Subject: White 96-well microplate

Hello,

We supply assay labs and need our own white 96-well microplate for luminescence tests. The user pipettes samples in, and a reader measures each well's light from above. A bright well must not show up in its neighbours. The plate is used once and thrown away, so it has to be cheap. We expect to sell 2,000,000 a year.

It must fit existing readers, lids and robots under ANSI/SLAS 1 to 4:
- footprint 127.76 x 85.48 mm, within 0.25, corners R1.6 to 4.8
- short base flange 2.41 mm high, within 0.38, ledge at least 1.27 wide
- height 14.35 mm, within 0.25
- body above the flange 122.5 to 124.5 x 80.5 to 82.3 mm
- 12 x 8 wells at 9 mm pitch, A1 centred 14.38 mm from the left edge and 11.24 from the back, each within a 0.70 zone
- well undersides at least 1 mm above the resting plane, well tops at most 0.76 above the deck

Each well takes 250 microlitres with at least 2.5 mm of dry wall above. Some users seal the plate with adhesive film. Some spin it full at up to 1000 x g in a carrier that supports only the flange. Robots squeeze the middle of the long sides with up to 15 N.

Plates are stored in stacks. One should shift no more than 0.5 mm either way on the plate below, and lift off freely. Keep each under 50 g.

Users must see at a glance which corner is A1. We sell under several names, so leave room for a line of text 50 x 4 mm that can change between batches.

Plates go from a freezer at -20 °C to an incubator at 60 °C, and get wiped outside with 70% ethanol or dilute bleach.

Our maker is a plastics moulder. His moulds open straight, without side slides, and he has nobody for assembly work.

Regards

---

**What is left to choose**

The standards fix the outside and the well grid. I can choose how the wells hang inside that envelope, how the plate carries itself in a centrifuge, and how one plate sits on the next.

The spin is the hard load. A plate of about 44 g with 24 g of liquid at 1000 x g pulls down with 0.068 x 1000 x 9.81 = 667 N, and only the flange holds it up. A 15 N robot grip is small beside that.

A white frame with a separate floor sheet would suit reading from below. This reader looks from above, and a second piece brings a joint at every well and assembly work that the maker can't do. I make the plate as one moulding.

**Wells and light**

The wells are round, 6.8 mm across at the mouth and 10.8 deep, with 1 degree of draft. They hold about 370 microlitres to the brim. At 250 microlitres the liquid stands 7.4 mm deep, which leaves 3.4 dry. A hemispherical floor would cost about 35 microlitres and leave only 2.4, so the floor is flat, with a 0.3 radius at its edge.

Square wells of the same width would hold more than I need. Their long parallel walls would stand 2.2 apart. With walls of 0.75, that leaves a 0.7 slot for mould steel 10 mm deep, which is too frail.

With round wells, 2.2 mm of white plastic separates two bores at the deck, and 2.6 at the floors where they are joined. Elsewhere there are two walls and air. The opaque white also reflects each well's light up to the reader.

Each mouth has a ring 0.4 high, which stops a drop on the deck from creeping in. Its flat top is 0.49 wide, and all 96 tops lie at 14.35, the highest faces on the plate, so film seals there.

**Carrying the spin**

Filling the space between the wells would be strong, but the plate would weigh over 80 g and have lumps about 6 mm thick. The underside has to be hollow.

The other extreme is free-standing cups under a deck 1.2 thick. Then the deck alone bends. Over the 81 mm span the load is 0.067 N/mm2, the moment about 0.08 x 0.067 x 81² = 35 N·mm per mm, and the stress 6 x 35 / 1.2² = 146 MPa. Polystyrene breaks at about 42. Free cups would also leave only 0.8 to 1.0 mm of steel between them.

So neighbouring cups merge in 172 necks, round-sided and flush with the floors. The deck takes the compression, and the necks and floors, some 10 mm lower, take the tension. A neck is 1.57 wide at the floors and 1.74 at the deck; the cup walls are 0.73 to 0.81 and the floors 0.8. The hollows left between the cups are compact, with R0.75 corners, and suit sturdy steel cores.

The load must still reach the flange. Forty webs tie the outer cups to the skirt. They are 0.6 thick at the bottom, half the skirt's wall, to keep sink off the outside, and 0.8 at the deck. Each starts flush with the underside of the flange's ledge and slopes up to its cup. The ledge then bends between skirt and flange wall: 667 N over a 426 mm perimeter, at a lever of about 2.2, gives 14 MPa in a 1.2 wall if the load spreads evenly, and about 26 at the short ends, where room for the name panel of the plate below thins the ledge's root to 0.9.

The webs also back the skirt against a gripper. Between two webs 9 mm apart, 15 N on a pad 10 mm high gives 34 N·mm and, at the skirt's thinnest 1.12, about 16 MPa.

**One plate on the next**

The flange is hollow underneath to a depth of 1.21, which leaves a step that lands on the deck of the plate below. The upper floors then clear the lower rims by 1.1 mm. Deeper wells would eat into that gap, which is why I stop at 10.8.

The flange's inner wall alone would allow about 1.2 mm of play on three sides. At that shift, the step between the webs slides off the deck's edge on one side. Twelve small lugs inside the flange cut the play to 0.3. Their faces are upright but for 2 degrees of draft, so a sideways push doesn't make the plate climb, and ramps at their tips lead it in.

**A1 and the name**

Cutting the footprint's corner would show A1 but would take away a corner that nests use. I clip the skirt and deck by 6 mm at 45 degrees and leave the flange whole.

The name goes on a panel at the right end of the deck, 5.5 x 57 and 0.1 high, formed by a changeable mould insert. The step is relieved by 0.3 at both ends, so a plate stacked either way round doesn't rock on the panel.

**Resin, mould and gate**

I choose medical-grade polystyrene with about 5% titanium dioxide. Polypropylene resists solvents better, but it shrinks about 1.5% against 0.5%. That is 1.9 mm on the footprint's length instead of 0.6, with only 0.25 allowed either way.

At 2,000,000 a year this is injection moulding in hardened steel. With two cavities and a cycle of about 15 s, the year takes 1,000,000 x 15 / 3600 = 4,200 press hours. One cavity would need 8,300, nearly every hour there is.

The mould pulls straight and parts at the flange's foot. Polished pins in the fixed half form the wells; the moving half forms the underside. The bores, skirt and flange have 1 degree of draft, the rims and lugs 2, and the deep hollows 0.5. Ejector pins push on the deck's underside and the step, out of sight.

A gate on the deck would leave a stub among the rims, under the film. I put it in the middle of the back flange, in a recess 8 wide and 0.4 deep. The inner wall follows the recess, so the wall stays 1.2 at the gate. The gate is 4 x 0.8, and its stub, at most 0.36 long, ends 0.04 inside the footprint. The foot is arched 0.3 below it, so the stub can't lift the plate.

Resin, white concentrate and packaging are bought in. The order of work is: blend, mould, take out by robot, nip the gate, blow off dust, inspect, stack with the clipped corners in line, and bag.

**Check against the brief**

- **Footprint and flange:** met at 127.76 x 85.48, corners R1.7, flange 2.41. The ledge is at least 2.1 wide, and 1.8 at the gate recess, edge radii included; 1.2 of that 1.8 is flat. If only the flat counts, this misses the 1.27 asked, and the edge radii must drop to 0.25.
- **Height and body:** met as drawn at 14.35, with a body of 123.4 x 81.0 at its foot and 123.0 x 80.6 at the deck. That width is only 0.1 above its lower limit, so mouldings must be measured, and the body widened if they run under.
- **Grid:** met by design, A1 at 14.38 and 11.24. Mouldings must be measured against the 0.70 zone.
- **Undersides and rims:** met, 2.75 above the resting plane and 0.4 above the deck.
- **Well volume:** met, 3.4 mm dry above 250 microlitres.
- **Light between wells:** to be tested.
- **Film:** the flat lands are there; sealing and the flatness of moulded plates are to be tested.
- **Spin:** to be tested. I estimate 19 MPa across the central necks' lower edges and 33 at their sides, against about 42. The ledge's 26 leaves out uneven load and the sharp corner of the panel relief; that corner needs a radius, and the ledge a new sum, before the test. Anything much faster needs a pad under the wells.
- **Grip:** met, about 16 MPa against about 42.
- **Stacking:** met, 0.3 of play a side against 0.5 allowed, and nothing grips when the plate is lifted.
- **Mass:** met. About 40 cm³ at 1.05 g/cm³ is 42 g, and the pigment adds 1 to 2 g.
- **A1 mark and name:** met, by the 6 mm clip and a 57 x 5.5 panel for the 50 x 4 line.
- **Temperature and wipes:** the temperatures are met, as polystyrene softens only at about 90 °C and withstands -20 °C; wiped plates are to be tested for cracking. It can't be autoclaved, and ketones and aromatic solvents attack it.
- **Straight mould, no assembly:** met.
- **Cheapness:** one piece and one resin, but not costed; mould, resin and press time must be priced before release.

Two weak spots stay open. The necks are about twice as thick as the cup walls and may leave a faint sink line in the bores. If that disturbs readings, the necks must get thinner and the spin be worked out again. The deck also has no row letters or column numbers, so the user counts from the clipped corner; the buyer has yet to say whether he wants them moulded in.

design.py (build123d, millimetres) builds the pieces and their assembly, and ends with product, the parts list, where each made piece names the folder of its shop programs. Its other words: order: each copy with the way it comes from, and how far; carries: the load of its use; yearly: how many are made in a year; spec: the ratings, loads, sizes and flows of such a product; tolerances: datums, sizes and fits that matter, by piece.

FILE: design.py
"""White 96-well flat-bottom microplate: one polystyrene moulding."""
from math import radians, tan

from build123d import *


WALL = 1.2  # deck, skirt and flange
DRAFT, CORE_DRAFT = 1, 0.5
EDGE_R = 0.3
INSIDE_R, INSIDE_CORNER_R = 0.3, 0.8

# Flange: ANSI/SLAS 1 footprint and ANSI/SLAS 3 short flange, for a reader's carrier or a deck nest
BASE_L, BASE_W = 127.76, 85.48
BASE_R = 1.7  # just inside the standard's range
FLANGE_H = 2.41
RECESS_W, RECESS_DEPTH, RECESS_LIFT, RECESS_SLOPE = 8, 0.4, 0.3, 30  # keeps the gate inside the footprint and off the foot
GATE_W, GATE_H, GATE_STUB = 4, 0.8, 0.36  # the stub at the longest that the nipper may leave

# Skirt and deck: the body that an SBS lid goes over
HEIGHT = 14.35  # over the rims, ANSI/SLAS 2
BODY_L, BODY_W, BODY_R = 123.4, 81, 1.2  # at the skirt's foot
CLIP = 6  # the clipped corner marks well A1
PANEL_X, PANEL_W, PANEL_L, PANEL_R = 55.6, 5.5, 57, 0.6  # name panel, left blank, from its inner edge out to the deck's edge radius
PANEL_H, PANEL_DRAFT = 0.1, 10

# Wells: ANSI/SLAS 4 grid, centred, so that A1 lies 14.38 from the left edge and 11.24 from the back
COLUMNS, ROWS, PITCH = 12, 8, 9
MOUTH_D, RIM_D = 6.8, 7.9  # the rim's flat top, 0.5 wide, takes sealing film
RIM_BREAK = 0.05  # the rim's soft outer edge as a chamfer
RIM_H, RIM_DRAFT = 0.4, 2
WELL_DEPTH, FLOOR, FLOOR_R = 10.8, 0.8, 0.3  # 370 microlitres to the brim

# Underside: neighbouring cups merge in round-sided necks, and each outer cup has a web to the skirt.
# The necks are flush with the floors, and with them take the tension when the plate is spun
CUP_D, WEB_T, BLEND_R = 8, 0.6, 0.75  # at the step's level; the blends leave necks 1.5 wide
CUP_ROOT = 0.2  # gusset under the deck
WEB_LAND, WEB_SLOPE, WEB_R = 0.9, 55, 2.5  # a web starts flush with the step and slopes up to its cup

# Stacking: upright lugs inside the flange hold the plate on the one below it, and their tips lead it in
LONG_SIDE_LUGS, SHORT_SIDE_LUGS, LUG_PITCH = 4, 2, 3 * PITCH
LUG_W, LUG_H, LUG_DRAFT, STACK_PLAY = 1.2, 0.8, 2, 0.3
RELIEF_L, RELIEF_H = PANEL_L + 2, PANEL_H + 0.2


def lean(height, angle):
    """How far a drafted wall moves in over a height."""
    return height * tan(radians(angle))


DECK_Z = HEIGHT - RIM_H
CEILING_Z = DECK_Z - WALL
STEP_Z = FLANGE_H - WALL
FLOOR_Z = HEIGHT - WELL_DEPTH
CUP_Z = FLOOR_Z - FLOOR
SKIRT_H = DECK_Z - FLANGE_H
DECK_L, DECK_W = BODY_L - 2 * lean(SKIRT_H, DRAFT), BODY_W - 2 * lean(SKIRT_H, DRAFT)
SEAT_L, SEAT_W = DECK_L + 2 * STACK_PLAY, DECK_W + 2 * STACK_PLAY  # between the lugs
GATE_Y = BASE_W / 2 - RECESS_DEPTH
GRID_L, GRID_W = (COLUMNS - 1) * PITCH, (ROWS - 1) * PITCH


def flange_plan(inset, radius):
    """The flange's outline with the gate's recess in the middle of the back."""
    with BuildSketch() as plan:
        RectangleRounded(BASE_L - 2 * inset, BASE_W - 2 * inset, radius)
        with Locations((0, BASE_W / 2 - inset - RECESS_DEPTH / 2)):
            Trapezoid(RECESS_W, RECESS_DEPTH, RECESS_SLOPE, rotation=180, mode=Mode.SUBTRACT)
    return plan.sketch


def skirt_plan(inset, radius):
    """The skirt's outline with its clipped corner."""
    with BuildSketch() as plan:
        Rectangle(BODY_L, BODY_W)
        chamfer(plan.vertices().group_by(Axis.X)[0].sort_by(Axis.Y)[-1], CLIP)
        if inset:
            offset(amount=-inset, kind=Kind.INTERSECTION)
        fillet(plan.vertices(), radius)
    return plan.sketch


def foot_relief(end):
    """The shallow arch in the foot under the gate, from inside the back flange out to y = end."""
    with BuildPart() as arch:
        with BuildSketch(Plane.XZ.offset(-end)):
            Trapezoid(RECESS_W + 2 * WALL, RECESS_LIFT, RECESS_SLOPE, align=(Align.CENTER, Align.MIN))
        extrude(amount=end - SEAT_W / 2)
    return arch.part


def core_pockets():
    """The hollows between cups, webs and skirt, open below, with every corner rounded."""
    with BuildPart() as pockets:
        with BuildSketch(Plane.XY.offset(STEP_Z)):
            add(skirt_plan(WALL + BLEND_R, INSIDE_CORNER_R - BLEND_R))
            with GridLocations(PITCH, PITCH, COLUMNS, ROWS):
                Circle(CUP_D / 2 + BLEND_R, mode=Mode.SUBTRACT)
            with GridLocations(PITCH, (GRID_W + BODY_W) / 2, COLUMNS, 2):
                Rectangle(WEB_T + 2 * BLEND_R, (BODY_W - GRID_W) / 2, mode=Mode.SUBTRACT)
            with GridLocations((GRID_L + BODY_L) / 2, PITCH, 2, ROWS):
                Rectangle((BODY_L - GRID_L) / 2, WEB_T + 2 * BLEND_R, mode=Mode.SUBTRACT)
            offset(amount=BLEND_R)
        extrude(amount=CEILING_Z - STEP_Z, taper=CORE_DRAFT)
        chamfer(pockets.edges().group_by(Axis.Z)[-1], CUP_ROOT)
    return pockets.part


def lugs(seat, base, count):
    """Lugs at +X and -X, hanging from z = 0: an upright face, then a ramp that runs out at the foot's inner edge."""
    reach = (base - seat) / 2 - WALL
    knee = Vector(seat / 2 + lean(LUG_H, LUG_DRAFT), 0, LUG_H)
    with BuildPart() as ribs:
        with BuildSketch(), Locations((seat / 2, 0)), GridLocations(0, LUG_PITCH, 1, count):
            Rectangle(reach + WALL / 2, LUG_W, align=(Align.MIN, Align.CENTER))
        extrude(amount=STEP_Z, taper=LUG_DRAFT)
        split(bisect_by=Plane(knee, z_dir=(STEP_Z - LUG_H, 0, knee.X - seat / 2 - reach)))
        mirror(about=Plane.YZ)
    return ribs.part.rotate(Axis.X, 180)


def rim():
    """The raised ring round one well, before it is bored."""
    edge = (RIM_D / 2 - lean(RIM_H, RIM_DRAFT), HEIGHT)
    with BuildPart() as ring:
        with BuildSketch(Plane.XZ) as section:
            Polygon((0, DECK_Z), (RIM_D / 2, DECK_Z), edge, (0, HEIGHT), align=None)
            chamfer(section.vertices().sort_by_distance(edge)[0], RIM_BREAK)
        revolve(axis=Axis.Z)
    return ring.part


def bore():
    """The inside of one flat-bottom well."""
    edge = (MOUTH_D / 2 - lean(WELL_DEPTH, DRAFT), FLOOR_Z)
    with BuildPart() as pin:
        with BuildSketch(Plane.XZ) as section:
            Polygon((0, FLOOR_Z), edge, (MOUTH_D / 2, HEIGHT), (0, HEIGHT), align=None)
            fillet(section.vertices().sort_by_distance(edge)[0], FLOOR_R)
        revolve(axis=Axis.Z)
    return pin.part


def make_plate():
    with BuildPart() as plate:
        # Flange, skirt and deck
        extrude(flange_plan(0, BASE_R), amount=FLANGE_H, taper=DRAFT)
        with BuildSketch(Plane.XY.offset(FLANGE_H)):
            add(skirt_plan(0, BODY_R))
        extrude(amount=SKIRT_H, taper=DRAFT)
        ledge, deck = plate.faces().filter_by(Plane.XY).sort_by(Axis.Z)[1:]
        fillet(ledge.edges() + deck.edges(), EDGE_R)

        # Stacking recess with its lugs
        extrude(flange_plan(WALL, INSIDE_CORNER_R), amount=STEP_Z, taper=DRAFT, mode=Mode.SUBTRACT)
        fillet(plate.faces().filter_by(Plane.XY).sort_by(Axis.Z)[1].edges(), INSIDE_R)
        with Locations((0, 0, STEP_Z)):
            add(lugs(SEAT_L, BASE_L, SHORT_SIDE_LUGS))
            add(lugs(SEAT_W, BASE_W, LONG_SIDE_LUGS), rotation=(0, 0, 90))

        # The arch under the gate, and the gate's stub
        add(foot_relief(BASE_W / 2), mode=Mode.SUBTRACT)
        with BuildSketch(Plane.XY.offset(RECESS_LIFT)), Locations((0, GATE_Y)):
            Rectangle(GATE_W, 2 * GATE_STUB)
        extrude(amount=GATE_H, taper=DRAFT)

        # Name panel
        with BuildSketch(Plane.XY.offset(DECK_Z)) as panel:
            with Locations((PANEL_X + PANEL_W / 2, 0)):
                Rectangle(PANEL_W, PANEL_L)
            fillet(panel.vertices().group_by(Axis.X)[0], PANEL_R)
        extrude(amount=PANEL_H, taper=PANEL_DRAFT)

        # The step clears the panel of the plate below, either way round
        with BuildSketch(Plane.XY.offset(STEP_Z)):
            Rectangle(SEAT_L, RELIEF_L)
        extrude(amount=RELIEF_H, taper=PANEL_DRAFT, mode=Mode.SUBTRACT)

        # The room under the wells, and the hollows between them
        with BuildSketch(Plane.XY.offset(STEP_Z)):
            add(skirt_plan(WALL + WEB_LAND, PITCH / 2))
        extrude(amount=CUP_Z - STEP_Z, taper=WEB_SLOPE, mode=Mode.SUBTRACT)
        fillet(plate.faces().filter_by(Plane.XY).filter_by_position(Axis.Z, FLANGE_H + EDGE_R, FLOOR_Z).edges(), WEB_R)
        add(core_pockets(), mode=Mode.SUBTRACT)

        # Wells
        with GridLocations(PITCH, PITCH, COLUMNS, ROWS):
            add(rim())
            add(bore(), mode=Mode.SUBTRACT)
    return plate.part


if __name__ == "__main__":
    plate = make_plate()
    assembly = Compound(children=[
        Location((0, 0, 0)) * plate,  # Plate-1
    ])

GRAMS = 42
WEIGHT, FILLED_WEIGHT = 0.41, 0.67  # newtons: empty, and with 275 microlitres in each well
GRIP_FORCE, FILM_FORCE = 15, 20  # newtons: a robot's jaw, and a hand that presses sealing film on
GRIP = [0, -BODY_W / 2, FLANGE_H + SKIRT_H / 2]  # the middle of a long side
NEST_GRIP = [0, -DECK_W / 2, CEILING_Z - WALL]  # high on that side, above a nest's wall
A1_FLOOR = [-GRID_L / 2, GRID_W / 2, FLOOR_Z]
A1_RIM = [-GRID_L / 2 - (MOUTH_D + RIM_D) / 4, GRID_W / 2, HEIGHT]


def act(name, mate, by, curve, source="usual values", **hands):
    """A routine move against outside ware; its curve is millimetres against newtons."""
    return {"act": name, "mate": mate, "from": curve[0][0], "to": curve[-1][0], "by": [by], "curve": curve, "source": source, **hands}


product = {
    "name": "White 96-well microplate",
    "yearly": 2000000,
    "pieces": {"Plate": {"folder": "plate", "material": "PS medical", "finish": "white plastic"}},
    "order": [{"put": ["Plate-1"]}],
    "carries": [{"on": ["Plate-1"], "newtons": FILM_FORCE}],
    "tolerances": {"Plate": {
        "datums": [[0, -(BASE_W - WALL) / 2, 0], [-BASE_L / 2, 0, STEP_Z], [-GRID_L / 2, BASE_W / 2, STEP_Z]],
        "features": [{"at": [BASE_L / 2, 0, STEP_Z], "place": 0.25},
                     {"at": [0, -BASE_W / 2, STEP_Z], "place": 0.25},
                     {"at": A1_RIM, "place": 0.25},
                     {"at": [-GRID_L / 2, GRID_W / 2, HEIGHT / 2], "position": 0.7},
                     {"at": [GRID_L / 2, -GRID_W / 2, HEIGHT / 2], "position": 0.7}]}},
    "spec": {
        "size": [BASE_L, BASE_W, HEIGHT],
        "grams": GRAMS,
        "mates": [["Plate-1", "SBS plate"], ["Plate-1", "SBS top"], ["Plate-1", "wells 96"], ["Plate-1", "pitch 9"]],
        "wetted": ["Plate-1"],
        "meets": ["water", "ethanol", "bleach"],
        "range_c": [-20, 60],
        "rcf": 1000,  # filled, in a swing-out carrier that bears on the flange alone
        "loads": [{"on": "Plate-1", "newtons": GRIP_FORCE, "way": [0, 1, 0], "at": GRIP}],
        "acts": [  # only the weights are worked out; the rest depends on pads, tips, film and nest, and is estimated
            act("plate grip", "gripper", "skirt and webs", [[0, 0], [0.1, GRIP_FORCE]], grip="Plate-1", at=GRIP),
            act("lift", "plate stack", "weight", [[0, WEIGHT], [5, WEIGHT]], "worked", grip="Plate-1", at=GRIP),
            act("pipette into a well", "tip 200", "well floor", [[0, 0], [WELL_DEPTH - 0.1, 0], [WELL_DEPTH, 1]], hold="Plate-1", at=A1_FLOOR),
            act("press film on", "sealing film", "rims", [[0, 0], [0.3, FILM_FORCE]], hold="Plate-1", at=A1_RIM),
            act("seal peel", "sealing film", "adhesive", [[0, 0], [12, 10], [110, 8], [125, 0]], hold="Plate-1", at=A1_RIM),
            act("plate in nest", "SBS nest", "the nest's spring", [[0, 0], [2.5, 0], [3.5, 3], [5, 1.5]], grip="Plate-1", at=NEST_GRIP),
            act("take the filled plate out", "SBS nest", "weight, and the nest's spring",
                [[0, 2], [2.5, FILLED_WEIGHT], [20, FILLED_WEIGHT]], grip="Plate-1", at=NEST_GRIP),
        ],
    },
}
